Subject: New pressure kerosene lantern

Hello,

We supply fishing co-operatives, market traders and relief depots in places without reliable mains power. We need a portable pressure kerosene lantern that burns a tied-on mantle at about 250 candlepower. We expect to sell 20,000 a year.

It will stand on a table or hang from a hook, outdoors, in wind, rain and salt air. One filling should last at least 5 hours. It must stow in a locker 200 mm square and 360 mm high with its handle folded, and weigh no more than 2.5 kg empty.

Our users can't count on finding a second fuel, so it must start on kerosene alone and give light within 3 minutes of lighting up. One control should take it from off to full light in no more than one turn. Local kerosene is dirty: a blocked jet must be cleared without tools, and so must a broken glass or mantle be replaced.

Lamps of this class work at 2 to 3 bar. Pumping should take no more than 100 N of hand force at 3 bar. The user must be able to read the pressure and let it off. Our test house proofs every tank at 6 bar and accepts no leak and no lasting bulge.

Please design around two spares that our depots already stock: a borosilicate glass cylinder, 88 mm outside diameter, 108 mm high and 2 mm thick, and a fired clay mantle nozzle with an M18x1 thread.

The works cost should stay under 45 euros, packed. The maker is a general metalware firm with machining, casting, forging, sheet, tube and wire work, moulding, joining and finishing in house, and the usual trade suppliers for everything else.

Could you send us a design with your reasons, and tell us plainly where it falls short?

Kind regards,
Purchasing, lighting and stoves

**Design reasoning**

**What the numbers ask for**

A mantle of 250 candlepower burns, I estimate, 0.1 L of kerosene an hour. Five hours need 0.5 L, plus what the pickup can't reach, plus air space. I choose a tank of about 0.9 L, filled three quarters: 0.67 L of fuel.

At the 6 bar proof the tank's base carries about 10 kN. The full lantern weighs 2.40 + 0.54 = 2.94 kg, or 29 N; I triple that to about 90 N for jerks on the hook.

**Stacking it under 360 mm**

The tank goes at the bottom, then a collar that carries the glass, then the burner under a hood, with the mantle hanging inside the glass. The 108 mm glass stands from 127 to 235 mm. Above it the mixing tube needs a return bend, which reaches almost 308 mm, so the hood ends at 322 mm. A slimmer tank of 100 mm diameter would need over 50 mm more height for the same volume, and the lantern would pass 360 mm. I make it 146 mm across, 153 mm at the foot.

**A tank for 6 bar**

Painted steel is cheaper, but it rusts in salt air and from water in the fuel. I take brass C260, drawn and nickel plated. The 1.6 mm wall sees 0.6 x 71.4 / 1.6 = 27 MPa.

The step in the crown sets that thickness. The crown's thrust there, about 0.6 x 40 / (2 x sin 22.5°) = 31 N/mm, runs beside the middle of the wall and bends it. In a 1.2 mm wall I estimate 26 MPa from the thrust and 124 from bending, 150 in all, and brass softened by brazing yields at 100 or so. At 1.6 mm the thrust gives 20 and bending, which falls with the square of the thickness, 70: about 90 MPa. A 2 mm shell would add another 0.15 kg and break the mass limit.

A flat 1.5 mm base would see 0.75 x 0.6 x (72 / 1.5)² = about 1,000 MPa in bending, so base and crown are domed. The shell's foot is rolled round the base's skirt: the hook has to carry the 10 kN, and soft solder only seals.

**Pumping with one hand**

A 16 mm bore has 201 mm². With 0.7 bar to open the check valve, 3 bar in the tank asks for 0.37 x 201 = 74 N, and cup friction brings it to an estimated 88 N. A 20 mm bore would need 116 N before friction.

The barrel is 97.5 mm long for a 60 mm stroke, and the tank is only some 65 mm deep inside, so the barrel lies 70 degrees off upright and uses the tank's width. The room left under the piston holds compression to 4.7 : 1. Slow strokes stall near 3.1 bar and brisk ones, allowing for some heat lost to the barrel, near 5.9, about proof pressure. That is also past the gauge's scale, so a relief valve in the filler cap opens at 3.5 bar, give or take 0.3. It blows outward along the cap's axis, away from the flame.

**One wheel for fuel and jet**

A screw valve with a separate cleaning needle would be the usual pair. But the needle and valve need 4 mm of travel together, which is four turns of a 1 mm thread. Instead an eccentric pin, 2 mm off centre, moves one line of rods 4 mm in half a turn. Shut, a 0.15 mm needle stands 0.7 mm through the 0.18 mm jet. As the rods go down, the needle leaves the jet's fine bore after 1.7 mm; after 2 mm the lower rod meets the foot valve and opens it by 2 mm. Every shut-off clears the jet. Both ends are dead centres, so the valve spring can't turn the wheel.

**Boiling the fuel, and starting cold**

Fuel rises through a 9 mm tube to a head, where a close web sends it through one loop of 8 mm tube round the top of the mantle. The vapour jet crosses a 12 mm open gap, draws in air and enters the mixing tube.

A spirit cup would heat the loop cheaply, but it needs a second fuel. I use a small torch fed with the tank's own air and kerosene. At about 0.046 g/s and 43 kJ/g it gives 2 kW. Head and loop weigh some 65 g and take about 7 kJ to reach 300 °C, so 90 s should do even if most of the heat is lost. The torch stands directly under the loop.

The torch needs air, so the user must pump while it burns. A spring-closed button would occupy his hand; a lever with a sprung push rod passes dead centre and stays open or shut by itself. Shut, it presses a rubber pad on the nozzle with about 5 N.

**Hanging 2.9 kg from the bail**

Hanging the hood from the vaporizer tube would save a frame, but it would load hot brazed joints. So four 4.5 mm uprights join the collar to a top ring with two studs. One M4 screw through a stiff centre plate pulls the collar onto the tank. Two knurled nuts hold the hood and carry the bail. Undone by hand, they free the hood, the burner with its mantle, and the glass, in that order.

**Making 20,000 for the money**

Tank, collar, ring, hood and casing are drawn, since 20,000 a year spreads the cost of the dies; holes are pierced after drawing and rims rolled last. Valve body and filler cap are forged, which saves cutting them from large bar, and need draft and stock on sealing faces. Most small round pieces are turned from free-cutting brass. The torch lever is die cast with draft. Wheel and pump knob are moulded phenolic, which doesn't soften near the heat. To save tooling, foot valve and check valve share one sleeve, plunger, seal and spring.

Glass, clay nozzle, gauge, relief valve, needle, strainer, metal sealing washers and standard fasteners are bought. So are both jets, because their orifices are finer than the shop's drills.

**Order of assembly**

1. Silver braze bushes, filler neck, post and pump barrel into the shell; roll its foot round the base, stress relieve, solder the seam, proof and plate.
2. Fit check valve and piston, then valve body with dip tube and foot valve, then rods, spindle, gland and wheel.
3. Fit the torch and its lever.
4. Rivet the frame and screw it down, with locking compound on the screw.
5. Fit upper vaporizer, needle and jet; lower glass, burner and hood.
6. Fit the filler cap, then the bail with its two nuts, and test at working pressure.

**Check against the brief**

- 250 candlepower: to be tested.
- 5 hours: 0.58 L can be drawn, so 5.8 hours at my estimated burn rate; to be tested.
- Light within 3 minutes on kerosene alone: 90 s of preheating expected; to be tested.
- Locker: met, about 175 x 165 x 324 mm over knob, bail and rivets.
- Mass: met as drawn, 2.40 kg; to be weighed again, since the torch's needle and the relief valve's cover together may add no more than 0.1 kg.
- Control: met with a hot vaporizer, half a turn of the wheel. Missed from cold, since preheating has its own lever; the buyer must say whether a second control may serve for that.
- Without tools: met for glass, mantle and main jet. Missed for the torch's nozzle, which has a strainer before it but no cleaning needle, and needs a spanner. The torch must get a hand-worked needle inside its body, guided in line with the nozzle as the main jet's is; room for it has to be found, and alignment and the pad's seal tested.
- Stocked spares: met. The glass has 2 mm a side in its seat and 1 mm in the top ring; the nozzle screws into the mixing chamber.
- Hand force: about 88 N by calculation; friction to be tested.
- Reading and releasing pressure: met, by a 4 bar gauge and a vent screw in the filler cap.
- 6 bar proof: to be tested. I estimate 90 MPa at the crown's step, below the 100 MPa or so at which brass softened by brazing yields. The margin is thin, so the crown may still set slightly beside the bushes, whose seats cut the step and aren't in the estimate. The base, domed inward, also pushes its rim outward with about 0.6 x 73 / (2 x tan 16.8°) = 73 N/mm. The stresses at the seats and in the rim and its hook must be worked out before release. For the proof a plain cap must close the filler neck, since the relief valve opens at 3.5 bar and the gauge ends at 4.
- Hanging from a hook: to be tested at 90 N, three times the full weight if those additions use up the mass limit (2.5 + 0.54 = 3.04 kg). The bail pulls about 6 mm outside the top ring's 1 mm wall and bends it; that stress is still to be calculated, before the test.
- Wind, rain and salt: to be tested. Bail and centre plate are steel and rely on their coatings. Blackening protects little against salt, so the bail must become stainless wire or get a tougher coating.
- Cost: not costed. Drawn shells, shared valve pieces and bought jets serve it, but a costing against the 45 euros, packing included, has to come before release.

Weak spots: the relief valve's outlet is open to rain and salt, which may make it stick. It must get a loose cover that blows off, which isn't in the model yet; even then the user must still watch the gauge. The frame screw may only be made snug, about 0.35 Nm, or it dents the crown. The tank hangs on it, so it is set in a thread-locking compound rated for 200 °C or more, and the hanging test is done hot to try it. The bail can fall on the pump knob and must be laid aside before pumping. The mixture is set by the jet gap alone, with no air shutter. The filler cap's cut edges must be broken by 0.3 mm before plating, since bare hands turn it; that has to be noted on its drawing, as the model shows them sharp.

**Next steps**

The model that follows doesn't have the torch's needle or the relief valve's cover yet.

1. Work out the open stresses in tank and top ring, then proof and hang a sample, and pump it briskly to see the relief valve open and hold the pressure under 4 bar. Release waits for this.
2. Redraw the torch with its needle and try it on dirty kerosene. Release waits for this too.
3. Cost the lantern, packing included. Release also waits for this.

design.py (build123d, millimetres) builds the pieces and their assembly, and ends with product, the parts list, where each made piece names the folder of its shop programs. Its other words: bodies: what moves as one, the first standing still; joins: how the copies of a body hold; joints: a tree, each at 0 in the pose drawn; after: joints that move first; holds_by: the pair that keeps a setting, or hand, or load; stops: copies that meet at the end of a range; loops: pins that close a linkage; followers: pushed along until they touch; springs: their two ends; order: each copy with the way it comes from, and how far; show: about six seconds of the product at work; comes_out: pulls right out; slack: loose by nature, but captive; along: threaded on before the wire is fixed; yearly: how many are made in a year; spec: the ratings, loads, sizes and flows of such a product; turn: leaves its place by turning. Part 1 of 2:

FILE: design.py
"""Kerosene pressure lantern, 250 candlepower, with torch preheater."""
from math import acos, atan2, copysign, cos, degrees, hypot, pi, radians, sin, sqrt, tan

from build123d import *


# Threads: diameter, pitch
M20, M18, M14, M12, M8, M6 = (20, 1), (18, 1), (14, 1), (12, 1), (8, 0.75), (6, 0.75)
M5, M5_FINE, M4, M4_FINE, M3, M2_5, M2 = (5, 0.8), (5, 0.75), (4, 0.7), (4, 0.5), (3, 0.5), (2.5, 0.45), (2, 0.4)
SEAM = 0.1  # play on the diameter of a soldered or riveted seat
BURR = 0.04  # on a trimmed edge that another piece rests on

# Pressings are given by their upper face, from the axis out: radius, height, corner radius.
# A rolled rim runs on from there: radius of that face, angle (negative toward the lower face), straight end.

# Tank
TANK_R, TANK_TOP = 73, 80
TANK_T, BASE_T, CROWN_Z, DISH_Z = 1.6, 1.5, 85, 18.5  # crown and base are domed against the pressure
TOP_R, SHOULDER_Z, SHOULDER_R = 38.5, 65.7, 50
SHOULDER_AT = (TANK_R - SHOULDER_R, SHOULDER_Z - SHOULDER_R * tan(atan2(TANK_R - TOP_R, TANK_TOP - SHOULDER_Z) / 2))
FOOT_R, SKIRT_OUT = 76.4, 74.7  # outside of the shell's foot and of the base's skirt
TANK_CURL = (2.45, -180, 2.2)  # hooks round the base's skirt and carries the pressure; the solder seals
TANK_LINE = [(0, CROWN_Z), (16, CROWN_Z, 60), (32.4, 81.6, 2.4), (34, TANK_TOP, 2.4), (TOP_R, TANK_TOP, 8), (TANK_R, SHOULDER_Z, SHOULDER_R),
             (TANK_R, 10.1, 2.4), (FOOT_R, 6.7, 4.4), (FOOT_R, TANK_CURL[0])]  # the step in the crown centres the collar
BASE_LINE = [(0, DISH_Z), (36.3, DISH_Z, 240), (SKIRT_OUT, 6.9, 3), (SKIRT_OUT, 2.1)]
BUSH_D, BUSH_FLANGE_D, BUSH_FOOT, BUSH_TOP, WASHER_T = 15, 19, 73.5, 82, 1.5
BUSH_SEAT_D, BUSH_SEAT_SLOPE = 20, 38  # level seats pressed into the crown
POST_D = 10
BODY_SEAT = BUSH_TOP + WASHER_T

# Frame
COLLAR_T, COLLAR_R, BOWL_R, SEAT_R, GLASS_Z, FLANGE_Z, FLANGE_R = 0.8, 39, 43, 46, 127, 133, 58
COLLAR_CURL = (2.2, -200, 0.2)
COLLAR_LINE = [(0, TANK_TOP + COLLAR_T), (COLLAR_R - COLLAR_T, TANK_TOP + COLLAR_T, 1.6), (COLLAR_R - COLLAR_T, 107.3, 8), (BOWL_R - COLLAR_T, 114, 12),
               (BOWL_R - COLLAR_T, GLASS_Z, 1.6), (SEAT_R, GLASS_Z, 1.6), (SEAT_R, FLANGE_Z, 2.4), (FLANGE_R - COLLAR_CURL[0], FLANGE_Z)]
COLLAR_MOUTH = 70
AIR_HOLES, AIR_HOLE_D, AIR_HOLE_Z = 20, 3.5, 121
AIR_HOLE_ANGLES = [a for a in range(9, 360, 360 // AIR_HOLES) if a != 99]  # the torch's notch takes the place of one
LOW_SLOT, LOW_SLOT_Z, LOW_SLOT_ANGLES = (15, 4.5, 1.5), 86, [a for a in range(0, 360, 36) if a not in (108, 180)]
RIBS, RIB_PITCH, RIB_Z, RIB_D, RIB_DEPTH = 7, 1.8, 91.5, 1, 0.15
VALVE_NOTCH, TORCH_NOTCH = (21, 116), (18, 123.5)  # width, top
LABEL_T, LABEL_H, LABEL_Z, LABEL_ANGLE, LABEL_SPAN, LABEL_CORNER = 0.4, 16, 94.5, 255, 88, 1.5
LABEL_RIVET_D, LABEL_RIVET_ANGLE = 1.6, 37
UPRIGHTS, UPRIGHT_D, UPRIGHT_R, UPRIGHT_FOOT, TENON_D, TENON_HEAD = 4, 4.5, 51.5, (6.2, 0.8), 3, (4.4, 1)
RING_T, RING_Z, RING_R, RING_CORNER, RING_TOP, RING_MOUTH = 1, 224.5, 58.3, 2, 236, 90
RING_LINE = [(0, RING_Z + RING_T), (RING_R - RING_T, RING_Z + RING_T, RING_CORNER), (RING_R - RING_T, RING_TOP)]
PLATE_D, PLATE_T, PLATE_Z, PLATE_NOTCH = 80.8, 2.5, 111, 15
POST_TOP = PLATE_Z - 2  # the stiff plate stays clear of the post, so that the screw always clamps the collar and can be taken up
PLATE_HOLES = [(12, (24 * cos(radians(a)), 24 * sin(radians(a)))) for a in (0, 50, 240, 300)]  # air for the mantle
GLASS_D, GLASS_H, GLASS_T = 88, 108, 2

# Hood and bail
HOOD_T, NECK_R, BELLY_R, SKIRT_R, CAP_TOP = 0.6, 38.5, 52.5, 59.5, 322
HOOD_TOP = CAP_TOP - HOOD_T
HOOD_LINE = [(0, HOOD_TOP), (28.5, HOOD_TOP, 3), (NECK_R, 304, 8), (NECK_R, 273.5, 5), (BELLY_R, 266, 20), (BELLY_R, 242, 1.2), (56.8, 241, 2.5), (57.2, 238, 1.2),
             (SKIRT_R, 237, 2), (SKIRT_R, 225)]
CAP_LINE = [(0, CAP_TOP), (31.3, CAP_TOP, 4), (32.8, 315.4, 1.5), (47.5, 310.8, 30), (56.1, 296, 2.5), (56.1, 294.4)]
HOOD_CURL, CAP_CURL = (0.8, 280, 0.1), (1.5, -200, 0.2)
SLOTS, SLOT_W, SLOT_H, SLOT_Z, SLOT_START = 40, 3.5, 7.5, 249.5, 1.5
SLOT_ANGLES = [SLOT_START + k * 360 / SLOTS for k in range(SLOTS)]
WINDOWS, WINDOW, WINDOW_Z = 5, (26, 21, 8), 291.5
WINDOW_ANGLES = [k * 360 / WINDOWS for k in range(WINDOWS)]
FLUTE_R, FLUTE_DEPTH, FLUTE_Z = 3.5, 1.4, 286
CAP_RIVET_D, CAP_RIVET_R = 3, 24
PIVOT_Z, STUD_L, STUD_HEAD, STUD_WIRE, STUD_NOTCH = 231.5, 12, (7, 1.6), 3.5, 4.4
NUT_D, NUT_L, NUT_NECK_D, NUT_NECK = 14, 11.5, 9.8, (2.4, 6.5)
BAIL_D, EYE_R, EYE_NECK_R, EYE_WRAP, BAIL_REST = 3.5, 7, 4, 280, 24.3
EYE_Y = SKIRT_R + sum(NUT_NECK) / 2
BAIL_LINE = [(EYE_Y, 19, 20), (79, 78, 200), (79, 192, 75), (6.5, 229, 4), (0, 236, 4)]  # half width, drop, corner radius

# Vaporizer
VAPOR_X, SPINDLE_Z, THROW = -29, 102, 2
BODY_AF, STEM_D, BOSS_D, BOSS_L, BODY_TOP, BODY_BORE = 16, 14, 13, 12.5, 141, 7.1
BODY_FOOT = BUSH_FOOT
BODY_FORM = [(STEM_D, BODY_SEAT), (18.6, BODY_SEAT), (18.6, BODY_SEAT + 6), (STEM_D, BODY_SEAT + 8.5)]
UNION_AF, UNION_Z, UNION_TOP = 17, 133.5, 147.5
NIPPLE_D, NIPPLE_LEDGE, RISER_Z = 12.6, 145, 149.5  # the nut pulls on a turned ledge, well below the braze
RISER_D, RISER_T = 9, 1.5
HEAD_D, HEAD_Z, HEAD_TOP, HEAD_SOCKET, WEB = 13, 199.5, 238, 5.5, (215, 221)  # the web sends the fuel round the loop
LOOP_D, LOOP_T, LOOP_R, LOOP_GAP, PORT_Z, PORT_FLOOR = 8, 1, 29.5, 20, (211, 227), 2.5
LOOP_PITCH = (PORT_Z[1] - PORT_Z[0]) / (1 - LOOP_GAP / 180)
PORTS = [Plane((0, 0, z), z_dir=(sin(radians(LOOP_GAP)), side * cos(radians(LOOP_GAP)), 0)) for z, side in zip(PORT_Z, (-1, 1))]
JET_AF, JET_TOP, JET_BORE, NEEDLE_D, NEEDLE_PROUD = 8, 247, 0.18, 0.15, 0.7
GUIDE_AF, GUIDE_L, CRANK_PIN_D, ROD_GRIP = 6, 16, 2.5, 3.5
GUIDE_SLOT = (CRANK_PIN_D + 0.15, 1.1)  # width, floor
GUIDE_Z, ROD_TOP = SPINDLE_Z + THROW, 233
NEEDLE_ROD_AF, VALVE_ROD_AF, ROD_FLATS = 2, 1.6, (9, 13)  # flats hold each rod while its lock nut is tightened; from its end in the guide
NEEDLE_KEY_R = 1.2  # from the axis to the three flats of the needle's holder
TUBE_D, TUBE_BORE, TUBE_LAP = 5, 3, 5  # dip tube and torch riser

# Gland and wheel, measured outward from the vaporizer's axis
SPINDLE_D, CRANK_D, CRANK = 4, 6.6, (1.3, 3.7, 7.9)  # pin tip, web face, web back
GLAND_AF, HOUSING_AF, HOUSING_HEX, PACKING_AT, PACKING_L, GLAND_NUT = 10, 11, 4.5, 25, 4, (19.5, 32)
COPPER_T = 1  # sealing washers to DIN 7603 A
HOUSING_AT = BOSS_L + COPPER_T
WHEEL_AT, WHEEL_D, WHEEL_RIM, WHEEL_FACE, HUB_L, SCALLOPS, FLATS = 34, 35.5, (4, 8.5), 9.5, 6.5, 16, 3

# Foot valve and check valve, measured from the seat's face
FOOT_Z, FOOT_LIFT, NOSE_L, SLEEVE_D, SLEEVE = 33.5, 2, 1.5, 10, (6.5, -13, -14.5)  # mouth, floor, end
END_PORT_D, END_PORT_R = 2, 2.5  # in the sleeve's end, which stands just over the tank's floor
PLUNGER_AF, PLUNGER_BACK, PLUNGER_NECK_D, PLUNGER_HEAD_D, PLUNGER_TAPER, PLUNGER_TIP = 6, -4.5, 1.8, 2.3, (1, 2), 3.5
SEAL_D, SEAL_BORE, SEAL_T, SEAL_SQUEEZE = 5.5, 1.5, 1.5, 0.25
SEAL_Z = SEAL_SQUEEZE - SEAL_T
VALVE_SPRING = dict(wire=0.3, outer=3.9, active_coils=7, free_length=11.5, fitted_length=PLUNGER_BACK - SLEEVE[1])
FOOT_TOP, CHECK_SEAT, CHECK_TOP, CHECK_SLOT = 12.5, 16, 20, (1.5, 1.8)

# Pump, measured from the barrel's mouth
PUMP_ANGLE, PUMP_ENTRY, PUMP_TILT, PUMP_OUT = 50, 53, 70, 14.2
BARREL_D, BARREL_BORE, BARREL_L, FLOOR_L, STROKE = 19, 16, 97.5, 7, 60  # the room left under the piston limits the compression to 4.7 : 1, or 6 bar in brisk strokes
PUMP_BUSH_D, PUMP_BUSH_Z, BARREL_STOP = (25, 29), (-6.5, 1.5), -2.5  # spigot and flange, foot and top, shoulder; from the tank's face
CHECK_Z = FLOOR_L - BARREL_L + WASHER_T - CHECK_SEAT
PUMP_CAP_D, PUMP_CAP_T, PUMP_CAP_DEPTH, PUMP_VENT = 24, 3, 7, (1.5, 6.5)
BUFFER_D, BUFFER_BORE, BUFFER_T = 11, 4.7, 4
PISTON_T, LEATHER_T, LEATHER_H, THIN_NUT_M5, LOCK_NUT_M5 = 5, 1.5, 7, 2.5, (4.7, 6.2)
PISTON_FLATS = (13, 3)  # across, height
LEATHER_LINE = [(0, 0), (BARREL_BORE / 2 + 0.15, 0, 3), (BARREL_BORE / 2 + 0.15, -LEATHER_H)]
KNOB_D, KNOB_H, KNOB_PARTING, KNOB_GRIP = 24, 15, 9, 10
KNOB_Z, PUMP_ROD_END = PUMP_CAP_T + BUFFER_T + THIN_NUT_M5, -74.5

# Filler, measured from the tank's face, and its cap, from the cap's mouth
FILLER_ANGLE, FILLER_TILT, NECK_L, FILLER_CAP_AT, FILLER_CAP_TURN = 315, 51, 8.5, 3, -90
FILLER_CAP_D, FILLER_SKIRT_D, FILLER_CAP_H, FILLER_PARTING, FILLER_DRAFT, WING, WING_H = 27.5, 25.5, 25, 9.5, 1.5, (40, 9, 2), 17
FILLER_FLOOR, GASKET_T, GASKET_BORE, GASKET_SQUEEZE = 7, 1.5, 12, 0.25
GAUGE_D, GAUGE_FLOOR, LOCK_SCREW_Z, LOCK_SCREW_ANGLE = 23, 15, 17.5, -90
VENT_X, VENT_SEAT, VENT_BORE, VENT_HEAD, VENT_OUTLET, CROSS_HOLE_Z = 16, 11, 1.5, (12, 3.5), (1.2, 12.2), 9
RELIEF_X, RELIEF_TOP = -16, 24  # in the other wing, on a seat as deep as the vent's
PLUG_D, PLUG_BORE, PLUG_FLOOR, PLUG_X = 2.5, 2.47, 17.6, 18.5  # a ball, pressed down to a step in the cross hole

# Torch
TORCH_AT, TORCH_FOOT, TORCH_FOOT_D, TORCH_HEX_TOP, TORCH_TOP = (-8, 26), 63, 9, 87, 101
FUEL_PORT, FUEL_PORT_Z, AIR_PORT, AIR_PORT_Z, MIST_PORT = 0.4, (67.5, 70), 0.5, 71.5, 0.25  # about 2 kW at 2 bar
FUEL_NOZZLE_AF, FUEL_NOZZLE_Z, TORCH_LAP, TORCH_RISER_Z, STRAINER = 8, 56, 4, 21, (6, 19, 26)  # strainer: diameter, foot, top
BRACKET_T, BRACKET_W = 2.5, 14.5
BRACKET_TOP = TORCH_HEX_TOP + BRACKET_T
NOZZLE_AF, NOZZLE_TOP, TORCH_NUT_AF, SPIGOT_D, SPIGOT_TOP = 7, 107.2, 12, 11, 100
FLAME_D, FLAME_T, FLAME_Z, FLAME_TOP, FLAME_MITRE, FLAME_WINDOW = 12, 0.6, 93.5, 154, 25, (7.5, 127, 3)  # window: width, top, corner

# Toggle: a sprung rod pushes on the lever's crank, which passes dead centre half way
TOGGLE_Y, TOGGLE_Z, TOGGLE_D, TOGGLE_TENON, TOGGLE_SLOT, TOGGLE_PIN_D = 15, 107, 11, 7.5, 6, 2
TOGGLE_FLOOR, TOGGLE_WEB, TOGGLE_EYE_D = BRACKET_TOP + 1, 1.2, 3.3
LEVER_W, LEVER_BACK, LEVER_KNEE, LEVER_L, LEVER_RISE, LEVER_SWING, LEVER_DRAFT = 5.6, 4.2, 4, 27, 15, 68, 1.5
HANDLE_W, HANDLE_T, HANDLE_Y, THUMB_D, CUP_D, CUP_RIM, HEEL_R, FORK = 9, 3, 9.2, 12, 6.8, 0.6, 2.6, (1.4, -1.75)  # fork: width, roof
PIVOT_BOSS_R = 2.7  # hangs into the fork, 0.3 clear of the push rod's eye
PAD_D, PAD_H, PAD_GRIP = 4, 3, 0.2
TOGGLE_CRANK = Vector(0, 0, -5.5).rotate(Axis.X, LEVER_SWING / 2)
TOGGLE_EYE = Vector(0, 0, TOGGLE_FLOOR - TOGGLE_WEB / 2 - TOGGLE_Z)
TOGGLE_WAY = (TOGGLE_CRANK - TOGGLE_EYE).normalized()
PUSH_ROD_T, PUSH_ROD_W, PUSH_ROD_L, PUSH_ROD_EYE, PUSH_ROD_SHOULDER = 1.2, 2.5, 15.5, 5, 3
TOGGLE_SPRING = dict(wire=0.8, outer=5.4, active_coils=5, free_length=11.3, fitted_length=8.7)

# No mantle is fitted: it is a consumable, tied above the clay nozzle's bead before use.
# Burner
CASING_T, CASING_TOP, CASING_FLANGE, CASING_PLAY, CASING_NOTCH = 0.5, 268, 237, 0.5, 8.5
CASING_R = RING_R - RING_T - CASING_PLAY  # the skirt drops into the top ring, and stands in its corner
CASING_FOOT = RING_Z + RING_T + RING_CORNER + BURR - sqrt(RING_CORNER ** 2 - (RING_CORNER - CASING_PLAY) ** 2)
CASING_LINE = [(0, CASING_TOP), (38, CASING_TOP, 4), (38, CASING_FLANGE, 2.5), (CASING_R, CASING_FLANGE, 2), (CASING_R, CASING_FOOT)]
EXHAUST_D, EXHAUST_R, EXHAUST_ANGLES = 15, 23, (-110, -55, 0, 55, 110)
BOX_X, BOX_W, BOX_Z, JET_HOLE = (-41, -17), 23, (240.5, CASING_TOP - CASING_T), 10.4
MIX_D, MIX_T, MIX_GAP, MIX_BEND_Z, MIX_END, THIN_NUT_M12 = 12, 1.5, 12, 287, 250, 6
CHAMBER_D, CHAMBER_Z, CHAMBER_TOP, CLAY_Z = 22, 240, CASING_TOP - CASING_T - THIN_NUT_M12, 226


def male(size, tip, end):
    return dict(male=True, d=size[0], pitch=size[1], **{"from": tip if isinstance(tip, list) else [0, 0, tip], "to": end if isinstance(end, list) else [0, 0, end]})


def female(size, mouth, end):
    return {**male(size, mouth, end), "male": False}


def core(size):
    """The tapping drill."""
    return round(size[0] - size[1] + 0.01, 1)


VALVE_NOSE = male(M8, NOSE_L, SLEEVE[0])
ROD_FOOT, VALVE_ROD_TOP = GUIDE_Z + GUIDE_L / 2 - ROD_GRIP, GUIDE_Z - GUIDE_L / 2 + ROD_GRIP
LOCK_WAY = Vector(1, 0, 0).rotate(Axis.Z, LOCK_SCREW_ANGLE)
THREADS = {
    "Tank bush": [female(M12, BUSH_TOP, BUSH_FOOT)],
    "Centre post": [female(M4, POST_TOP, POST_TOP - 10)],
    "Filler neck": [male(M20, NECK_L, 1)],
    "Filler cap": [female(M20, 0, FILLER_FLOOR - 2), female(M5, GAUGE_FLOOR, GAUGE_FLOOR - 6.5), female(M4_FINE, [VENT_X, 0, WING_H], [VENT_X, 0, VENT_SEAT + 1]),
                   female(M5, [RELIEF_X, 0, WING_H], [RELIEF_X, 0, VENT_SEAT + 1]),
                   female(M2, *[list(LOCK_WAY * (d / 2) + (0, 0, LOCK_SCREW_Z)) for d in (FILLER_CAP_D, GAUGE_D - 1)])],
    "Vent screw": [male(M4_FINE, VENT_SEAT + 2, WING_H + 3)],
    "Pump barrel": [male(M20, 0, -9)],
    "Barrel floor": [female(M12, CHECK_SEAT - WASHER_T, SLEEVE[0])],
    "Check valve body": [VALVE_NOSE, male(M12, SLEEVE[0], CHECK_SEAT)],
    "Foot valve seat": [VALVE_NOSE],
    "Valve sleeve": [female(M8, SLEEVE[0], 0)],
    "Pump cap": [female(M20, -PUMP_CAP_DEPTH, -2)],
    "Pump rod": [male(M5, PUMP_ROD_END, -STROKE), male(M5, KNOB_Z + KNOB_GRIP, PUMP_CAP_T + BUFFER_T - 1)],
    "Piston plate": [female(M5, 0, -PISTON_T)],
    "Pump knob": [female(M5, 0, KNOB_GRIP + 0.8)],
    "Valve body": [male(M12, BODY_FOOT, BODY_SEAT), male(M14, BODY_TOP, 127), female(M8, [-BOSS_L, 0, SPINDLE_Z], [7 - BOSS_L, 0, SPINDLE_Z])],
    "Union nut": [female(M14, UNION_Z, BODY_TOP + 1.8)],
    "Vaporizer head": [female(M6, HEAD_TOP, HEAD_TOP - 6.5)],
    "Jet": [male(M6, HEAD_TOP - 5, HEAD_TOP)],
    "Rod guide": [female(M2_5, GUIDE_L / 2, GUIDE_L / 2 - ROD_GRIP - 0.8), female(M2, -GUIDE_L / 2, -GUIDE_L / 2 + ROD_GRIP + 0.8)],
    "Needle rod": [male(M2_5, ROD_FOOT, ROD_FOOT + 8), male(M2_5, ROD_TOP, ROD_TOP - 5)],
    "Valve rod": [male(M2, VALVE_ROD_TOP, VALVE_ROD_TOP - 8)],
    "Spindle": [male(M3, WHEEL_AT + HUB_L + 3.5, WHEEL_AT + HUB_L - 0.5)],
    "Gland housing": [male(M8, CRANK[2] + 0.1, HOUSING_AT), male(M8, PACKING_AT, HOUSING_AT + HOUSING_HEX)],
    "Gland nut": [female(M8, GLAND_NUT[0], PACKING_AT + 1.5)],
    "Torch body": [male(M12, BODY_FOOT, BODY_SEAT), male(M8, TORCH_TOP, TORCH_HEX_TOP), female(M5_FINE, TORCH_TOP, TORCH_TOP - 5.5), female(M6, TORCH_FOOT, TORCH_FOOT + 6.5)],
    "Fuel nozzle": [male(M6, TORCH_FOOT + 5, TORCH_FOOT)],
    "Torch nut": [female(M8, SPIGOT_TOP, BRACKET_TOP)],
    "Torch nozzle": [male(M5_FINE, TORCH_TOP - 4, TORCH_TOP + COPPER_T)],
    "Pivot stud": [male(M4, STUD_L, 1)],
    "Hood nut": [female(M4, 0, NUT_L - 2)],
    "Mixing tube": [male(M12, MIX_END, CASING_TOP + THIN_NUT_M12 + 3)],
    "Mixing chamber": [female(M12, CHAMBER_TOP, MIX_END), female(M18, CHAMBER_Z, CHAMBER_Z + 6.5)],
}


# Features, each added to the part that is being built

def turn(*steps, mode=Mode.ADD):
    """A solid of revolution through (diameter, height) points."""
    points = [(0, steps[0][1]), *((d / 2, z) for d, z in steps), (0, steps[-1][1])]
    with BuildSketch(Plane.XZ) as section:
        Polygon(*dict.fromkeys(points), align=None)
    revolve(section.sketch, Axis.Z, mode=mode)

def rod(d, z0, z1, edge=0, mode=Mode.ADD):
    z0, z1 = sorted((z0, z1))
    turn((d - 2 * edge, z0), (d, z0 + edge), (d, z1 - edge), (d - 2 * edge, z1), mode=mode)


def bore(d, z0, z1):
    rod(d, z0, z1, mode=Mode.SUBTRACT)


def drill(plane, d, start, end):
    """A hole along a plane's normal."""
    extrude(plane.offset(start) * Face(Wire.make_circle(d / 2)), end - start, mode=Mode.SUBTRACT)


def hexagon(af, z0, z1):
    """A length of hexagon bar with chamfered corners."""
    corners = af / cos(pi / 6) + 0.1
    with BuildPart() as bar:
        turn((af - 0.4, z0), (corners, z0 + 0.07 * af), (corners, z1 - 0.07 * af), (af - 0.4, z1))
        with BuildSketch(Plane.XY.offset(z0)):
            RegularPolygon(af / 2, 6, major_radius=False)
        extrude(amount=z1 - z0, mode=Mode.INTERSECT)
    add(bar.part)


def flats(af, z0, z1):
    """Two flats for a spanner."""
    with BuildSketch(Plane.XY.offset(z0)) as sides, GridLocations(0, 2 * af, 1, 2):
        Rectangle(2 * af, af)
    extrude(sides.sketch, z1 - z0, mode=Mode.SUBTRACT)


def shank(thread):
    """A male thread, chamfered at its tip and relieved at its shoulder."""
    d, pitch, tip, end = thread["d"], thread["pitch"], thread["from"][2], thread["to"][2]
    way, root, relief = copysign(1, end - tip), d - 1.4 * pitch, {1: 1.6, 0.75: 1.3, 0.5: 0.8}[pitch]
    turn((root, tip), (d, tip + way * 0.7 * pitch), (d, end - way * relief), (root, end - way * relief), (root, end))


def tap(*threads):
    for thread in threads:
        way = Vector(thread["to"]) - Vector(thread["from"])
        drill(Plane(tuple(thread["from"]), z_dir=way), thread["d"], 0, way.length)

def pressing(line, t, curl=None):
    """A shell of thickness t under its upper face."""
    upper = [Vector(corner[:2]) for corner in line]
    ways = [(b - a).normalized() for a, b in zip(upper, upper[1:])]
    turns = list(zip([ways[0], *ways], [*ways, ways[-1]]))
    lower = [p + (u + v).cross(Vector(0, 0, t)) / (1 + u.dot(v)) for p, (u, v) in zip(upper, turns)]
    with BuildSketch(Plane.XZ) as section:
        with BuildLine():
            FilletPolyline(*upper, radius=[corner[2] for corner in line[1:-1]])
            FilletPolyline(*lower, radius=[corner[2] + copysign(t, u.cross(v).Z) for corner, (u, v) in zip(line[1:-1], turns[1:])])
            Line(upper[0], lower[0])
            ends = [upper[-1], lower[-1]]
            if curl:
                radius, angle, straight = curl
                arcs = [JernArc(end, ways[-1], r, angle) for end, r in zip(ends, (radius, radius + copysign(t, angle)))]
                ends = [Line(arc @ 1, arc @ 1 + (arc % 1) * straight) @ 1 for arc in arcs]
            Line(*ends)
        make_face()
    revolve(section.sketch, Axis.Z)


def radial(angle, z, r=0):
    """A plane that faces outward, with its y up."""
    out = Vector(1, 0, 0).rotate(Axis.Z, angle)
    return Plane(out * r + (0, 0, z), x_dir=Vector(0, 0, 1).cross(out), z_dir=out)


def on_shoulder(angle, entry, tilt):
    """A plane on the tank's shoulder, entry degrees down from its top, with its normal tilt degrees off upright."""
    r, z = SHOULDER_AT[0] + SHOULDER_R * sin(radians(entry)), SHOULDER_AT[1] + SHOULDER_R * cos(radians(entry))
    return Plane(Rot(0, 0, angle) * Pos(r, 0, z) * Rot(0, tilt, 0))


def wire(path, d, wall=0):
    with BuildSketch(Plane(path @ 0, z_dir=path % 0)) as section:
        Circle(d / 2)
        if wall:
            Circle(d / 2 - wall, mode=Mode.SUBTRACT)
    sweep(section.sketch, path)


def tube(outer, inner, z0, z1):
    with BuildPart() as part:
        rod(outer, z0, z1)
        bore(inner, z0, z1)
    return part.part


FILLER = on_shoulder(FILLER_ANGLE, FILLER_TILT, FILLER_TILT)
PUMP, PUMP_HOLE = (on_shoulder(PUMP_ANGLE, PUMP_ENTRY, tilt) for tilt in (PUMP_TILT, PUMP_ENTRY))
BUSHES = [(VAPOR_X, 0), TORCH_AT]


# Tank

def tank_shell(line, curl=None):
    """The drawn shell with the level seats of its bushes."""
    def seats(grow):
        slope, height = radians(BUSH_SEAT_SLOPE), CROWN_Z - TANK_TOP + grow
        r = BUSH_SEAT_D / 2 + grow * tan(slope / 2)
        with BuildPart() as punches:
            with Locations((0, 0, TANK_TOP - grow)), Locations(*BUSHES):
                Cone(r, r + height / tan(slope), height, align=(Align.CENTER, Align.CENTER, Align.MIN))
        return punches.part
    with BuildPart() as crown:
        with BuildSketch(Plane.XZ):
            with BuildLine():
                top = FilletPolyline(*[(r, z - TANK_T / 2) for r, z, *_ in line[:4]], radius=[corner[2] for corner in line[1:3]])
                Polyline(top @ 1, (line[3][0], SHOULDER_Z), (0, SHOULDER_Z), top @ 0)
            make_face()
        revolve(axis=Axis.Z)
    lining = seats(TANK_T) & crown.part
    with BuildPart() as part:
        pressing(line, TANK_T, curl)
        add(lining)
        add(seats(0), mode=Mode.SUBTRACT)
    return part.part


def make_tank_shell(line=TANK_LINE, curl=TANK_CURL):
    shell = tank_shell(line, curl)
    with BuildPart() as part:
        add(shell)
        bore(POST_D + SEAM, TANK_TOP, CROWN_Z)
        for at in BUSHES:
            drill(Plane(at), BUSH_D + SEAM, BUSH_FOOT, BUSH_TOP)
        drill(FILLER, M20[0] + SEAM, -8, 8)
        drill(PUMP_HOLE, PUMP_BUSH_D[0] + SEAM, -8, 8)
    return part.part


def make_tank_base():
    with BuildPart() as part:
        pressing(BASE_LINE, BASE_T)
    return part.part


def make_tank_bush():
    """Its flange is brazed flat on the seat. It is turned there by a gauge plug, so that the valve body comes tight with the wheel outward."""
    with BuildPart() as part:
        rod(BUSH_FLANGE_D, TANK_TOP, BUSH_TOP)
        rod(BUSH_D, BUSH_FOOT, BUSH_TOP)
        tap(*THREADS["Tank bush"])
    return part.part


def make_centre_post():
    with BuildPart() as part:
        rod(POST_D + 5, TANK_TOP, CROWN_Z - TANK_T)
        rod(POST_D, TANK_TOP, POST_TOP, 0.3)
        bore(core(M4), POST_TOP - 13, POST_TOP)
        tap(*THREADS["Centre post"])
    return part.part


def make_filler_neck():
    with BuildPart() as part:
        turn((24, -4.5), (24, -TANK_T - 1.52), (M20[0], -TANK_T - 1.05), (M20[0], NECK_L - 0.7), (M20[0] - 1.4, NECK_L))  # the flange lies inside the shoulder
        bore(15, -4.5, NECK_L)
    return part.part


# Filler cap

def filler_cap_forging(stock=0):
    with BuildPart() as part:
        for d, end, wing_end in ((FILLER_SKIRT_D, -stock, -stock), (FILLER_CAP_D, FILLER_CAP_H + stock, WING_H)):
            turn((d, FILLER_PARTING), (d - 2 * abs(end - FILLER_PARTING) * tan(radians(FILLER_DRAFT)), end))
            with BuildSketch(Plane.XY.offset(FILLER_PARTING)):
                RectangleRounded(*WING)
            extrude(amount=wing_end - FILLER_PARTING, taper=FILLER_DRAFT)
    return part.part


def make_filler_cap():
    with BuildPart() as part:
        add(filler_cap_forging())
        bore(M20[0] + 0.4, FILLER_FLOOR - 2, FILLER_FLOOR)  # thread relief, which keeps the gasket
        bore(core(M5), FILLER_FLOOR, GAUGE_FLOOR)
        bore(GAUGE_D + 0.5, GAUGE_FLOOR, FILLER_CAP_H)
        for x, size in ((VENT_X, M4_FINE), (RELIEF_X, M5)):
            drill(Plane((x, 0, 0)), 6, WING_H, FILLER_CAP_H)
            drill(Plane((x, 0, 0)), core(size), VENT_SEAT, WING_H)
            drill(Plane((x, 0, 0)), VENT_BORE, CROSS_HOLE_Z, VENT_SEAT)
        for angle in (0, 180):
            drill(radial(angle, CROSS_HOLE_Z), VENT_BORE, 0, WING[0])
            drill(radial(angle, CROSS_HOLE_Z), PLUG_BORE, PLUG_FLOOR, WING[0])
        drill(radial(0, VENT_OUTLET[1]), VENT_OUTLET[0], VENT_X, WING[0])
        tap(*THREADS["Filler cap"])
        drill(radial(LOCK_SCREW_ANGLE, LOCK_SCREW_Z), M2[0], GAUGE_D / 2, FILLER_CAP_D)
    return part.part


def make_filler_gasket():
    return tube(M20[0], GASKET_BORE, FILLER_FLOOR - GASKET_T, FILLER_FLOOR)


def make_vent_screw():
    tip, head = THREADS["Vent screw"][0]["from"][2], FILLER_CAP_H + 4
    with BuildPart() as part:
        turn((VENT_BORE - 0.7, VENT_SEAT - 0.35), (VENT_BORE + 1, VENT_SEAT + 0.5), (VENT_BORE + 1, tip - 0.4), (M4[0], tip + 0.35), (M4[0], head))
        rod(VENT_HEAD[0], head, head + VENT_HEAD[1], 0.4)  # knurled
    return part.part


def make_relief_valve():
    """A bought cartridge, drawn shut. Its foot seals on the seat, and it blows off at the top, away from the burner."""
    with BuildPart() as part:
        rod(core(M5) - 0.2, VENT_SEAT, VENT_SEAT + 1.5)
        rod(M5[0], VENT_SEAT + 1.5, RELIEF_TOP)
        bore(2, RELIEF_TOP - 3, RELIEF_TOP)
        with Locations((0, 0, RELIEF_TOP)):  # for a screwdriver
            Box(2 * M5[0], 0.8, 2, mode=Mode.SUBTRACT)
    return part.part


def make_gauge():
    """Turned in with a rubber pad on its bezel, and locked by the side screw."""
    with BuildPart() as part:
        rod(GAUGE_D, GAUGE_FLOOR + 1, FILLER_CAP_H - 0.3)
        rod(M5[0], GAUGE_FLOOR - 5, GAUGE_FLOOR + 1)
        bore(GAUGE_D - 3, FILLER_CAP_H - 0.7, FILLER_CAP_H)
    return part.part


# Pump

def make_pump_bush(bored=True):
    """Square to the tank's face. Its slanted bore aims the barrel, and the step in it sets the barrel's depth."""
    (spigot, flange), (foot, top) = PUMP_BUSH_D, PUMP_BUSH_Z
    barrel = Plane(Rot(0, PUMP_TILT - PUMP_ENTRY, 0))
    with BuildPart() as part:
        turn((flange, foot), (flange, -TANK_T - 2.23), (spigot, -TANK_T - 1.65), (spigot, top))
        bore(15, foot, top)
        if bored:
            drill(barrel, BARREL_D + SEAM, -flange, flange)
            drill(barrel, M20[0] + SEAM, BARREL_STOP, flange)
    return part.part


def make_pump_barrel():
    shoulder = BARREL_STOP - PUMP_OUT
    with BuildPart() as part:
        turn((BARREL_D, -BARREL_L), (BARREL_D, shoulder), (M20[0], shoulder), (M20[0], -0.7), (M20[0] - 1.4, 0))
        turn((BARREL_BORE, -BARREL_L), (BARREL_BORE, -1), (BARREL_BORE + 0.6, 0), mode=Mode.SUBTRACT)
    return part.part


def make_barrel_floor():
    top = CHECK_SEAT - WASHER_T
    with BuildPart() as part:
        rod(BARREL_D, SLEEVE[0], top - FLOOR_L)
        rod(BARREL_BORE - SEAM, SLEEVE[0], top)
        tap(*THREADS["Barrel floor"])
    return part.part


def make_pump_cap():
    with BuildPart() as part:
        rod(PUMP_CAP_D, -PUMP_CAP_DEPTH, PUMP_CAP_T, 0.5)  # knurled
        tap(*THREADS["Pump cap"])
        bore(M20[0] + 0.4, -2, 0)
        bore(M5[0] + 0.2, 0, PUMP_CAP_T)
        drill(Plane((PUMP_VENT[1], 0, 0)), PUMP_VENT[0], 0, PUMP_CAP_T)
    return part.part


def make_pump_rod():
    with BuildPart() as part:
        rod(M5[0], PUMP_ROD_END, KNOB_Z + KNOB_GRIP, 0.5)
    return part.part


def make_pump_buffer():
    """Grips the rod under the knob, and cushions the end of the stroke."""
    return tube(BUFFER_D, BUFFER_BORE, 0, BUFFER_T)


def make_piston_plate():
    """A spanner holds it while the nut clamps the leather. The side that backs the leather stays round."""
    across, height = PISTON_FLATS
    with BuildPart() as part:
        rod(BARREL_BORE - 0.8, -PISTON_T, 0)
        flats(across, -height, 0)
        tap(*THREADS["Piston plate"])
    return part.part


def make_pump_leather():
    with BuildPart() as part:
        pressing(LEATHER_LINE, LEATHER_T)
        bore(M5[0], -LEATHER_T, 0)
    return part.part


def make_pump_knob(drilled=True):
    with BuildPart() as part:
        turn((11, 0), (12, 5), (KNOB_D, KNOB_PARTING), (KNOB_D - 0.4, KNOB_H))
        fillet(part.edges().sort_by(Axis.Z)[-1], 4)
        if drilled:
            turn((core(M5), 0), (core(M5), KNOB_GRIP + 2.1), (0, KNOB_GRIP + 3.4), mode=Mode.SUBTRACT)
            tap(*THREADS["Pump knob"])
    return part.part


# Foot valve and check valve

def make_check_valve_body():
    with BuildPart() as part:
        rod(4, 0, NOSE_L)
        for thread in THREADS["Check valve body"]:
            shank(thread)
        rod(BARREL_BORE - 1, CHECK_SEAT, CHECK_TOP)
        bore(TUBE_BORE, 0, CHECK_TOP)
        with Locations((0, 0, CHECK_TOP)):
            Box(BARREL_D, CHECK_SLOT[0], 2 * CHECK_SLOT[1], mode=Mode.SUBTRACT)
    return part.part


def make_foot_valve_seat():
    with BuildPart() as part:
        rod(4, 0, NOSE_L)
        shank(VALVE_NOSE)
        rod(SLEEVE_D, SLEEVE[0], FOOT_TOP)
        bore(TUBE_BORE, 0, FOOT_TOP)
        bore(TUBE_D + SEAM, FOOT_TOP - TUBE_LAP, FOOT_TOP)
    return part.part


def make_valve_sleeve():
    mouth, floor, end = SLEEVE
    with BuildPart() as part:
        rod(SLEEVE_D, end, mouth)
        bore(core(M8), floor, mouth)
        for side in (-1, 1):
            drill(Plane((side * END_PORT_R, 0, 0)), END_PORT_D, end, floor)
        tap(*THREADS["Valve sleeve"])
    return part.part


def make_valve_plunger():
    with BuildPart() as part:
        hexagon(PLUNGER_AF, PLUNGER_BACK, SEAL_Z)  # fuel or air passes along the flats
        rod(2.8, SLEEVE[1] + FOOT_LIFT + 1, PLUNGER_BACK)
        rod(PLUNGER_NECK_D, SEAL_Z, PLUNGER_TIP)  # its tip stays in the seat's bore at any lift, and takes the push of the valve rod
        # The head keeps the seal on; its taper leads it back into the bore.
        turn((PLUNGER_HEAD_D, SEAL_SQUEEZE + 0.1), (PLUNGER_HEAD_D, PLUNGER_TAPER[0]), (PLUNGER_NECK_D, PLUNGER_TAPER[1]))
    return part.part


def make_valve_seal():
    return tube(SEAL_D, SEAL_BORE, SEAL_Z, SEAL_Z + SEAL_T)


def make_spring(spring):
    return tube(spring["outer"], spring["outer"] - 2 * spring["wire"], 0, spring["fitted_length"])


def make_valve_spring():
    return make_spring(VALVE_SPRING)


def make_sealing_washer():
    return tube(15.5, 12.2, 0, WASHER_T)  # for M12; its thread crushes it, but it is drawn as bought


# Vaporizer

def valve_body_forging(steps, boss):
    with BuildPart() as side:
        turn(*boss)
    with BuildPart() as part:
        turn(*steps)
        with BuildSketch():
            RegularPolygon(BODY_AF / 2, 6, major_radius=False)
        extrude(amount=2 * BODY_TOP, mode=Mode.INTERSECT)
        add(radial(180, SPINDLE_Z) * side.part)
    return part.part


def make_valve_body():
    foot, _, gland = THREADS["Valve body"]
    with BuildPart() as part:
        add(valve_body_forging([*BODY_FORM[1:], (STEM_D, BODY_TOP - 0.7), (STEM_D - 1.4, BODY_TOP)], [(BOSS_D, 0), (BOSS_D, BOSS_L)]))
        shank(foot)
        turn((BODY_BORE, SPINDLE_Z - 13), (BODY_BORE, BODY_TOP - 1.2), (BODY_BORE + 2.4, BODY_TOP), mode=Mode.SUBTRACT)  # cone seat of the union
        bore(TUBE_BORE, BODY_FOOT, SPINDLE_Z)
        bore(TUBE_D + SEAM, BODY_FOOT, BODY_FOOT + TUBE_LAP)
        drill(radial(180, SPINDLE_Z), core(M8), 0, BOSS_L)
        tap(gland)
    return part.part


def make_dip_tube():
    return tube(TUBE_D, TUBE_BORE, FOOT_Z + FOOT_TOP - TUBE_LAP, BODY_FOOT + TUBE_LAP)


def make_union_nipple():
    cone = BODY_TOP - 1.2
    with BuildPart() as part:
        turn((BODY_BORE, cone), (NIPPLE_D, cone + (NIPPLE_D - BODY_BORE) / 2), (NIPPLE_D, NIPPLE_LEDGE), (RISER_D, NIPPLE_LEDGE), (RISER_D, RISER_Z))
        rod(RISER_D - 2 * RISER_T - SEAM, RISER_Z, RISER_Z + 6)
        bore(4, cone, RISER_Z + 6)
    return part.part


def make_union_nut():
    with BuildPart() as part:
        hexagon(UNION_AF, UNION_Z, UNION_TOP)
        bore(core(M14), UNION_Z, NIPPLE_LEDGE)
        bore(RISER_D + 0.4, NIPPLE_LEDGE, UNION_TOP)
        tap(*THREADS["Union nut"])
    return part.part


def make_riser():
    return tube(RISER_D, RISER_D - 2 * RISER_T, RISER_Z, HEAD_Z + HEAD_SOCKET)


def make_vaporizer_head():
    with BuildPart() as socket:
        turn((0, PORT_FLOOR - 0.3 * (LOOP_D + SEAM)), (LOOP_D + SEAM, PORT_FLOOR), (LOOP_D + SEAM, HEAD_D))  # the drill's point opens it to the bore
    with BuildPart() as part:
        turn((RISER_D + 1.2, HEAD_Z), (HEAD_D, HEAD_Z + 3), (HEAD_D, HEAD_TOP))
        bore(RISER_D + SEAM, HEAD_Z, HEAD_Z + HEAD_SOCKET)
        bore(core(M6), HEAD_Z, WEB[0])
        bore(M2_5[0] + 0.1, *WEB)
        bore(core(M6), WEB[1], HEAD_TOP)
        tap(*THREADS["Vaporizer head"])
        for port in PORTS:
            add(port * socket.part, mode=Mode.SUBTRACT)
    return part.part


def make_vaporizer_loop(r=LOOP_R, start=PORT_FLOOR):
    """One turn of a helix, blended into two level ends."""
    reach = r * tan(radians(LOOP_GAP))
    coil = Pos(hypot(r, reach), 0, PORT_Z[0]) * Rot(0, 0, 180 + LOOP_GAP) * Helix(LOOP_PITCH, PORT_Z[1] - PORT_Z[0], r).edge().trim(0.02, 0.98)
    with BuildLine() as path:
        add(coil)
        for end, port in enumerate(PORTS):
            lead = Line(port.offset(start).origin, port.offset(reach - 3).origin)
            Spline(lead @ 1, coil @ end, tangents=(lead % 1, (coil % end) * (1 - 2 * end)))
    with BuildPart() as part:
        wire(Wire(path.edges()), LOOP_D, LOOP_T)
    return part.part


def gas_jet(thread, af, top, orifice):
    """Bought, since its orifice is finer than the shop's drills."""
    foot, seat, passage = thread["from"][2], thread["to"][2], thread["d"] - 2.2
    with BuildPart() as part:
        shank(thread)
        hexagon(af, seat, top - 2)
        turn((af - 1, top - 2), (af - 5, top))
        turn((passage, foot), (passage, top - 2), (orifice, top - 1), (orifice, top), mode=Mode.SUBTRACT)
    return part.part


def make_jet():
    return gas_jet(*THREADS["Jet"], JET_AF, JET_TOP, JET_BORE)


def make_needle():
    with BuildPart() as part:
        turn((3.4, ROD_TOP - ROD_GRIP), (3.4, ROD_TOP + 2), (2, ROD_TOP + 3), (2, JET_TOP - 6), (NEEDLE_D, JET_TOP - 4.5), (NEEDLE_D, JET_TOP + NEEDLE_PROUD))
        with BuildSketch(Plane.XY.offset(ROD_TOP + 0.5)):  # for the triangular socket key
            Circle(3 * NEEDLE_KEY_R)
            RegularPolygon(NEEDLE_KEY_R, 3, major_radius=False, mode=Mode.SUBTRACT)
        extrude(amount=3, mode=Mode.SUBTRACT)
        bore(M2_5[0], ROD_TOP - ROD_GRIP, ROD_TOP)  # tightens on the rod's end
    return part.part


def make_needle_rod():
    with BuildPart() as part:
        rod(M2_5[0], ROD_FOOT, ROD_TOP, 0.3)
        flats(NEEDLE_ROD_AF, *[ROD_FOOT + z for z in ROD_FLATS])
    return part.part


def make_valve_rod():
    with BuildPart() as part:
        rod(M2[0], FOOT_Z + PLUNGER_TIP + 2 * THROW - FOOT_LIFT, VALVE_ROD_TOP, 0.3)
        flats(VALVE_ROD_AF, *[VALVE_ROD_TOP - z for z in ROD_FLATS])
    return part.part

def make_rod_guide():
    """The crank pin runs in a straight slot, whose floor keeps the rods from turning when the needle is changed."""
    width, floor = GUIDE_SLOT
    with BuildPart() as part:
        with BuildSketch():
            RegularPolygon(GUIDE_AF / 2, 6, major_radius=False)
        extrude(amount=GUIDE_L / 2, both=True)
        with Locations((0, floor + GUIDE_AF / 2, 0)):
            Box(2 * GUIDE_AF, GUIDE_AF, width, mode=Mode.SUBTRACT)
        bore(core(M2_5), GUIDE_L / 2 - ROD_GRIP - 2, GUIDE_L / 2)
        bore(core(M2), -GUIDE_L / 2, -GUIDE_L / 2 + ROD_GRIP + 2)
        tap(*THREADS["Rod guide"])
    return part.part


# Gland and wheel

def make_spindle(milled=True):
    tip, face, back = CRANK
    thread = THREADS["Spindle"][0]
    with BuildPart() as part:
        rod(CRANK_D, face if milled else tip, back)
        rod(SPINDLE_D - 0.06, back, thread["to"][2])
        shank(thread)
        if milled:
            with BuildSketch(Plane.XY.offset(tip)), Locations((THROW, 0)):
                Circle(CRANK_PIN_D / 2)
            extrude(amount=face - tip)
            with BuildSketch(Plane.XY.offset(WHEEL_AT)), GridLocations(0, FLATS + 2, 1, 2):
                Rectangle(SPINDLE_D, 2)
            extrude(amount=HUB_L, mode=Mode.SUBTRACT)
    return part.part


def make_gland_housing():
    with BuildPart() as part:
        hexagon(HOUSING_AF, HOUSING_AT, HOUSING_AT + HOUSING_HEX)
        for thread in THREADS["Gland housing"]:
            shank(thread)
        bore(SPINDLE_D, 0, PACKING_AT)
    return part.part

def make_packing():
    return tube(core(M8), SPINDLE_D - 0.14, PACKING_AT, PACKING_AT + PACKING_L)


def make_gland_nut():
    with BuildPart() as part:
        hexagon(GLAND_AF, *GLAND_NUT)
        bore(core(M8), GLAND_NUT[0], PACKING_AT + PACKING_L)
        bore(SPINDLE_D + 0.2, *GLAND_NUT)
        tap(*THREADS["Gland nut"])
    return part.part


def make_wheel():
    back, front = WHEEL_RIM
    with BuildPart() as part:
        turn((WHEEL_D, back), (WHEEL_D - 0.4, front), (31, front), (30, WHEEL_FACE), (27.5, WHEEL_FACE), (26.5, WHEEL_FACE - 0.5), (14, WHEEL_FACE - 0.5), (13, WHEEL_FACE))
        turn((29, back), (28, back + 1.5), mode=Mode.SUBTRACT)  # cored from behind
        turn((10, 0), (11, back - 0.5), (15, back + 1.5))
        turn((10.5, HUB_L), (11, WHEEL_FACE), mode=Mode.SUBTRACT)
        with Locations((0, 0, back)), PolarLocations(WHEEL_D / 2 + 4.5, SCALLOPS, 180 / SCALLOPS):
            Cone(5.2, 5.4, front - back, align=(Align.CENTER, Align.CENTER, Align.MIN), mode=Mode.SUBTRACT)
        with BuildSketch(Plane.XY.offset(WHEEL_FACE - 0.5)):  # pointer: up is shut
            Polygon((8.5, -1.5), (12.5, 0), (8.5, 1.5), align=None)
        extrude(amount=0.5)
        with BuildSketch():
            Circle(SPINDLE_D / 2 + 0.1)
            Rectangle(2 * SPINDLE_D, FLATS + 0.2, mode=Mode.INTERSECT)
        extrude(amount=HUB_L, mode=Mode.SUBTRACT)
    return part.part


# Torch

def make_torch_body():
    foot, stem, *sockets = THREADS["Torch body"]
    with BuildPart() as part:
        rod(TORCH_FOOT_D, TORCH_FOOT, BODY_FOOT)
        hexagon(BODY_AF, BODY_SEAT, TORCH_HEX_TOP)
        shank(foot)
        shank(stem)
        bore(TUBE_BORE, TORCH_FOOT, TORCH_TOP)
        bore(core(M6), TORCH_FOOT, AIR_PORT_Z + 1)
        bore(core(M5_FINE), TORCH_TOP - 7.5, TORCH_TOP)
        tap(*sockets)
        drill(radial(0, AIR_PORT_Z), AIR_PORT, 0, TORCH_FOOT_D)
    return part.part


def make_fuel_nozzle():
    """Meters the fuel, and unscrews with the riser for cleaning."""
    with BuildPart() as part:
        hexagon(FUEL_NOZZLE_AF, FUEL_NOZZLE_Z, TORCH_FOOT)
        shank(*THREADS["Fuel nozzle"])
        rod(3.5, TORCH_FOOT, FUEL_PORT_Z[1])
        bore(TUBE_D + SEAM, FUEL_NOZZLE_Z, FUEL_NOZZLE_Z + TORCH_LAP)
        bore(2.5, FUEL_NOZZLE_Z, FUEL_PORT_Z[0])
        bore(FUEL_PORT, *FUEL_PORT_Z)
    return part.part


def make_torch_riser():
    return tube(TUBE_D, TUBE_BORE, TORCH_RISER_Z, FUEL_NOZZLE_Z + TORCH_LAP)


def make_strainer():
    d, foot, top = STRAINER
    with BuildPart() as part:
        rod(d, foot, top)
        bore(TUBE_D + SEAM, foot + 0.3, top)
        with BuildSketch(Plane.XY.offset(foot)), GridLocations(0.8, 0.8, 4, 4):
            Rectangle(0.6, 0.6)
        extrude(amount=1, mode=Mode.SUBTRACT)
    return part.part


def make_torch_nozzle():
    return gas_jet(*THREADS["Torch nozzle"], NOZZLE_AF, NOZZLE_TOP, MIST_PORT)


def make_torch_nut():
    """Clamps the bracket, and carries the flame tube."""
    with BuildPart() as part:
        hexagon(TORCH_NUT_AF, BRACKET_TOP, FLAME_Z)
        turn((SPIGOT_D, FLAME_Z), (SPIGOT_D, SPIGOT_TOP - 1.2), (SPIGOT_D - 0.8, SPIGOT_TOP))
        tap(*THREADS["Torch nut"])
    return part.part


def make_flame_tube():
    """The window runs out at the foot, which springs over the nut and lifts off past the lever."""
    width, top, corner = FLAME_WINDOW
    with BuildPart() as part:
        add(tube(FLAME_D, FLAME_D - 2 * FLAME_T, FLAME_Z, FLAME_TOP + FLAME_D))
        split(bisect_by=Plane((0, 0, FLAME_TOP), z_dir=(0, -sin(radians(FLAME_MITRE)), cos(radians(FLAME_MITRE)))), keep=Keep.BOTTOM)
        with BuildSketch(radial(90, FLAME_Z)):
            RectangleRounded(width, 2 * (top - FLAME_Z), corner)
        extrude(amount=FLAME_D, mode=Mode.SUBTRACT)
    return part.part


def make_toggle_bracket():
    with BuildPart() as part:
        with BuildSketch():
            with Locations((0, TOGGLE_Y / 2)):
                SlotCenterToCenter(TOGGLE_Y, BRACKET_W, rotation=90)
            Circle(M8[0] / 2 + 0.1, mode=Mode.SUBTRACT)
            with Locations((0, TOGGLE_Y)):
                Circle((TOGGLE_TENON + SEAM) / 2, mode=Mode.SUBTRACT)
        extrude(amount=BRACKET_T)
    return part.part


def make_toggle_post():
    top = TOGGLE_Z + 3
    with BuildPart() as part:
        rod(TOGGLE_TENON, TORCH_HEX_TOP, BRACKET_TOP)
        rod(TOGGLE_D, BRACKET_TOP, top)
        bore(5, TORCH_HEX_TOP, TOGGLE_FLOOR - TOGGLE_WEB)
        bore(TOGGLE_EYE_D, TORCH_HEX_TOP, TOGGLE_FLOOR)  # the push rod slides and rocks in it
        with Locations((0, 0, TOGGLE_FLOOR)):
            Box(TOGGLE_SLOT, 2 * TOGGLE_D, top, align=(Align.CENTER, Align.CENTER, Align.MIN), mode=Mode.SUBTRACT)
        drill(radial(0, TOGGLE_Z), TOGGLE_PIN_D, -TOGGLE_D, TOGGLE_D)
    return part.part


def lever_back(y):
    """The point of the lever's back that lies so far out from the pivot."""
    return Vector(y, LEVER_BACK + max(y - LEVER_KNEE, 0) * tan(radians(LEVER_RISE)))


def make_torch_lever(drilled=True):
    """About its pivot, with y outward. The nose is a cup for the pad; the handle's shoulders stop on the post."""
    nose, end, heel = -TOGGLE_Y - CUP_D, LEVER_L + THUMB_D, Vector(TOGGLE_CRANK.Y, TOGGLE_CRANK.Z)
    with BuildPart() as part:
        for d, y in ((CUP_D, -TOGGLE_Y), (THUMB_D, LEVER_L)):
            with BuildSketch(Plane.XY.offset(lever_back(y + d / 2).Y)), Locations((0, y)):
                Circle(d / 2)
            extrude(amount=-LEVER_L, taper=LEVER_DRAFT)
        for width, start, stop in ((LEVER_W, -TOGGLE_Y, HANDLE_Y + 4), (HANDLE_W, HANDLE_Y, LEVER_L)):
            with BuildSketch(Plane.XY.offset(lever_back(stop).Y)), Locations((0, (start + stop) / 2)):
                Rectangle(width, stop - start)
            extrude(amount=-LEVER_L, taper=LEVER_DRAFT)
        with BuildSketch(Plane.YZ):
            flanks = [heel + Vector(HEEL_R, 0).rotate(Axis.Z, angle) for angle in (-130, -2)]
            Polygon(lever_back(end), lever_back(LEVER_KNEE), lever_back(nose), (nose, CUP_RIM), (-6, CUP_RIM), *flanks,
                    (heel.X + HEEL_R + 0.2, 0), lever_back(end) - Vector(0, HANDLE_T), align=None)
            with Locations(heel):
                Circle(HEEL_R)
        extrude(amount=THUMB_D, both=True, mode=Mode.INTERSECT)
        with BuildSketch(Plane.XY.offset(FORK[1])):  # for the push rod
            Rectangle(FORK[0], LEVER_L)
        extrude(amount=-LEVER_L, taper=-2 * LEVER_DRAFT, mode=Mode.SUBTRACT)
        with BuildSketch(Plane.YZ):
            Circle(PIVOT_BOSS_R)
        extrude(amount=FORK[0], both=True)
        drill(Plane((0, -TOGGLE_Y, 0)), PAD_D - PAD_GRIP, 0, PAD_H)
        if drilled:
            drill(Plane.YZ, TOGGLE_PIN_D + 0.2, -LEVER_W, LEVER_W)
            drill(Plane(TOGGLE_CRANK, z_dir=(1, 0, 0)), TOGGLE_PIN_D, -LEVER_W, LEVER_W)
    return part.part


def make_torch_pad():
    with BuildPart() as part:
        rod(PAD_D, 0, PAD_H)
    return part.part


def make_push_rod():
    """Flat, about its eye, with y up."""
    with BuildPart() as part:
        with BuildSketch():
            Circle(PUSH_ROD_EYE / 2)
            Trapezoid(TOGGLE_SPRING["outer"], PUSH_ROD_SHOULDER, degrees(atan2(2 * PUSH_ROD_SHOULDER, TOGGLE_SPRING["outer"] - PUSH_ROD_EYE)), align=(Align.CENTER, Align.MAX))
            Rectangle(PUSH_ROD_W, PUSH_ROD_L, align=(Align.CENTER, Align.MAX))
            Circle(TOGGLE_PIN_D / 2 + 0.05, mode=Mode.SUBTRACT)
        extrude(amount=PUSH_ROD_T)
    return part.part


def make_toggle_spring():
    return make_spring(TOGGLE_SPRING)
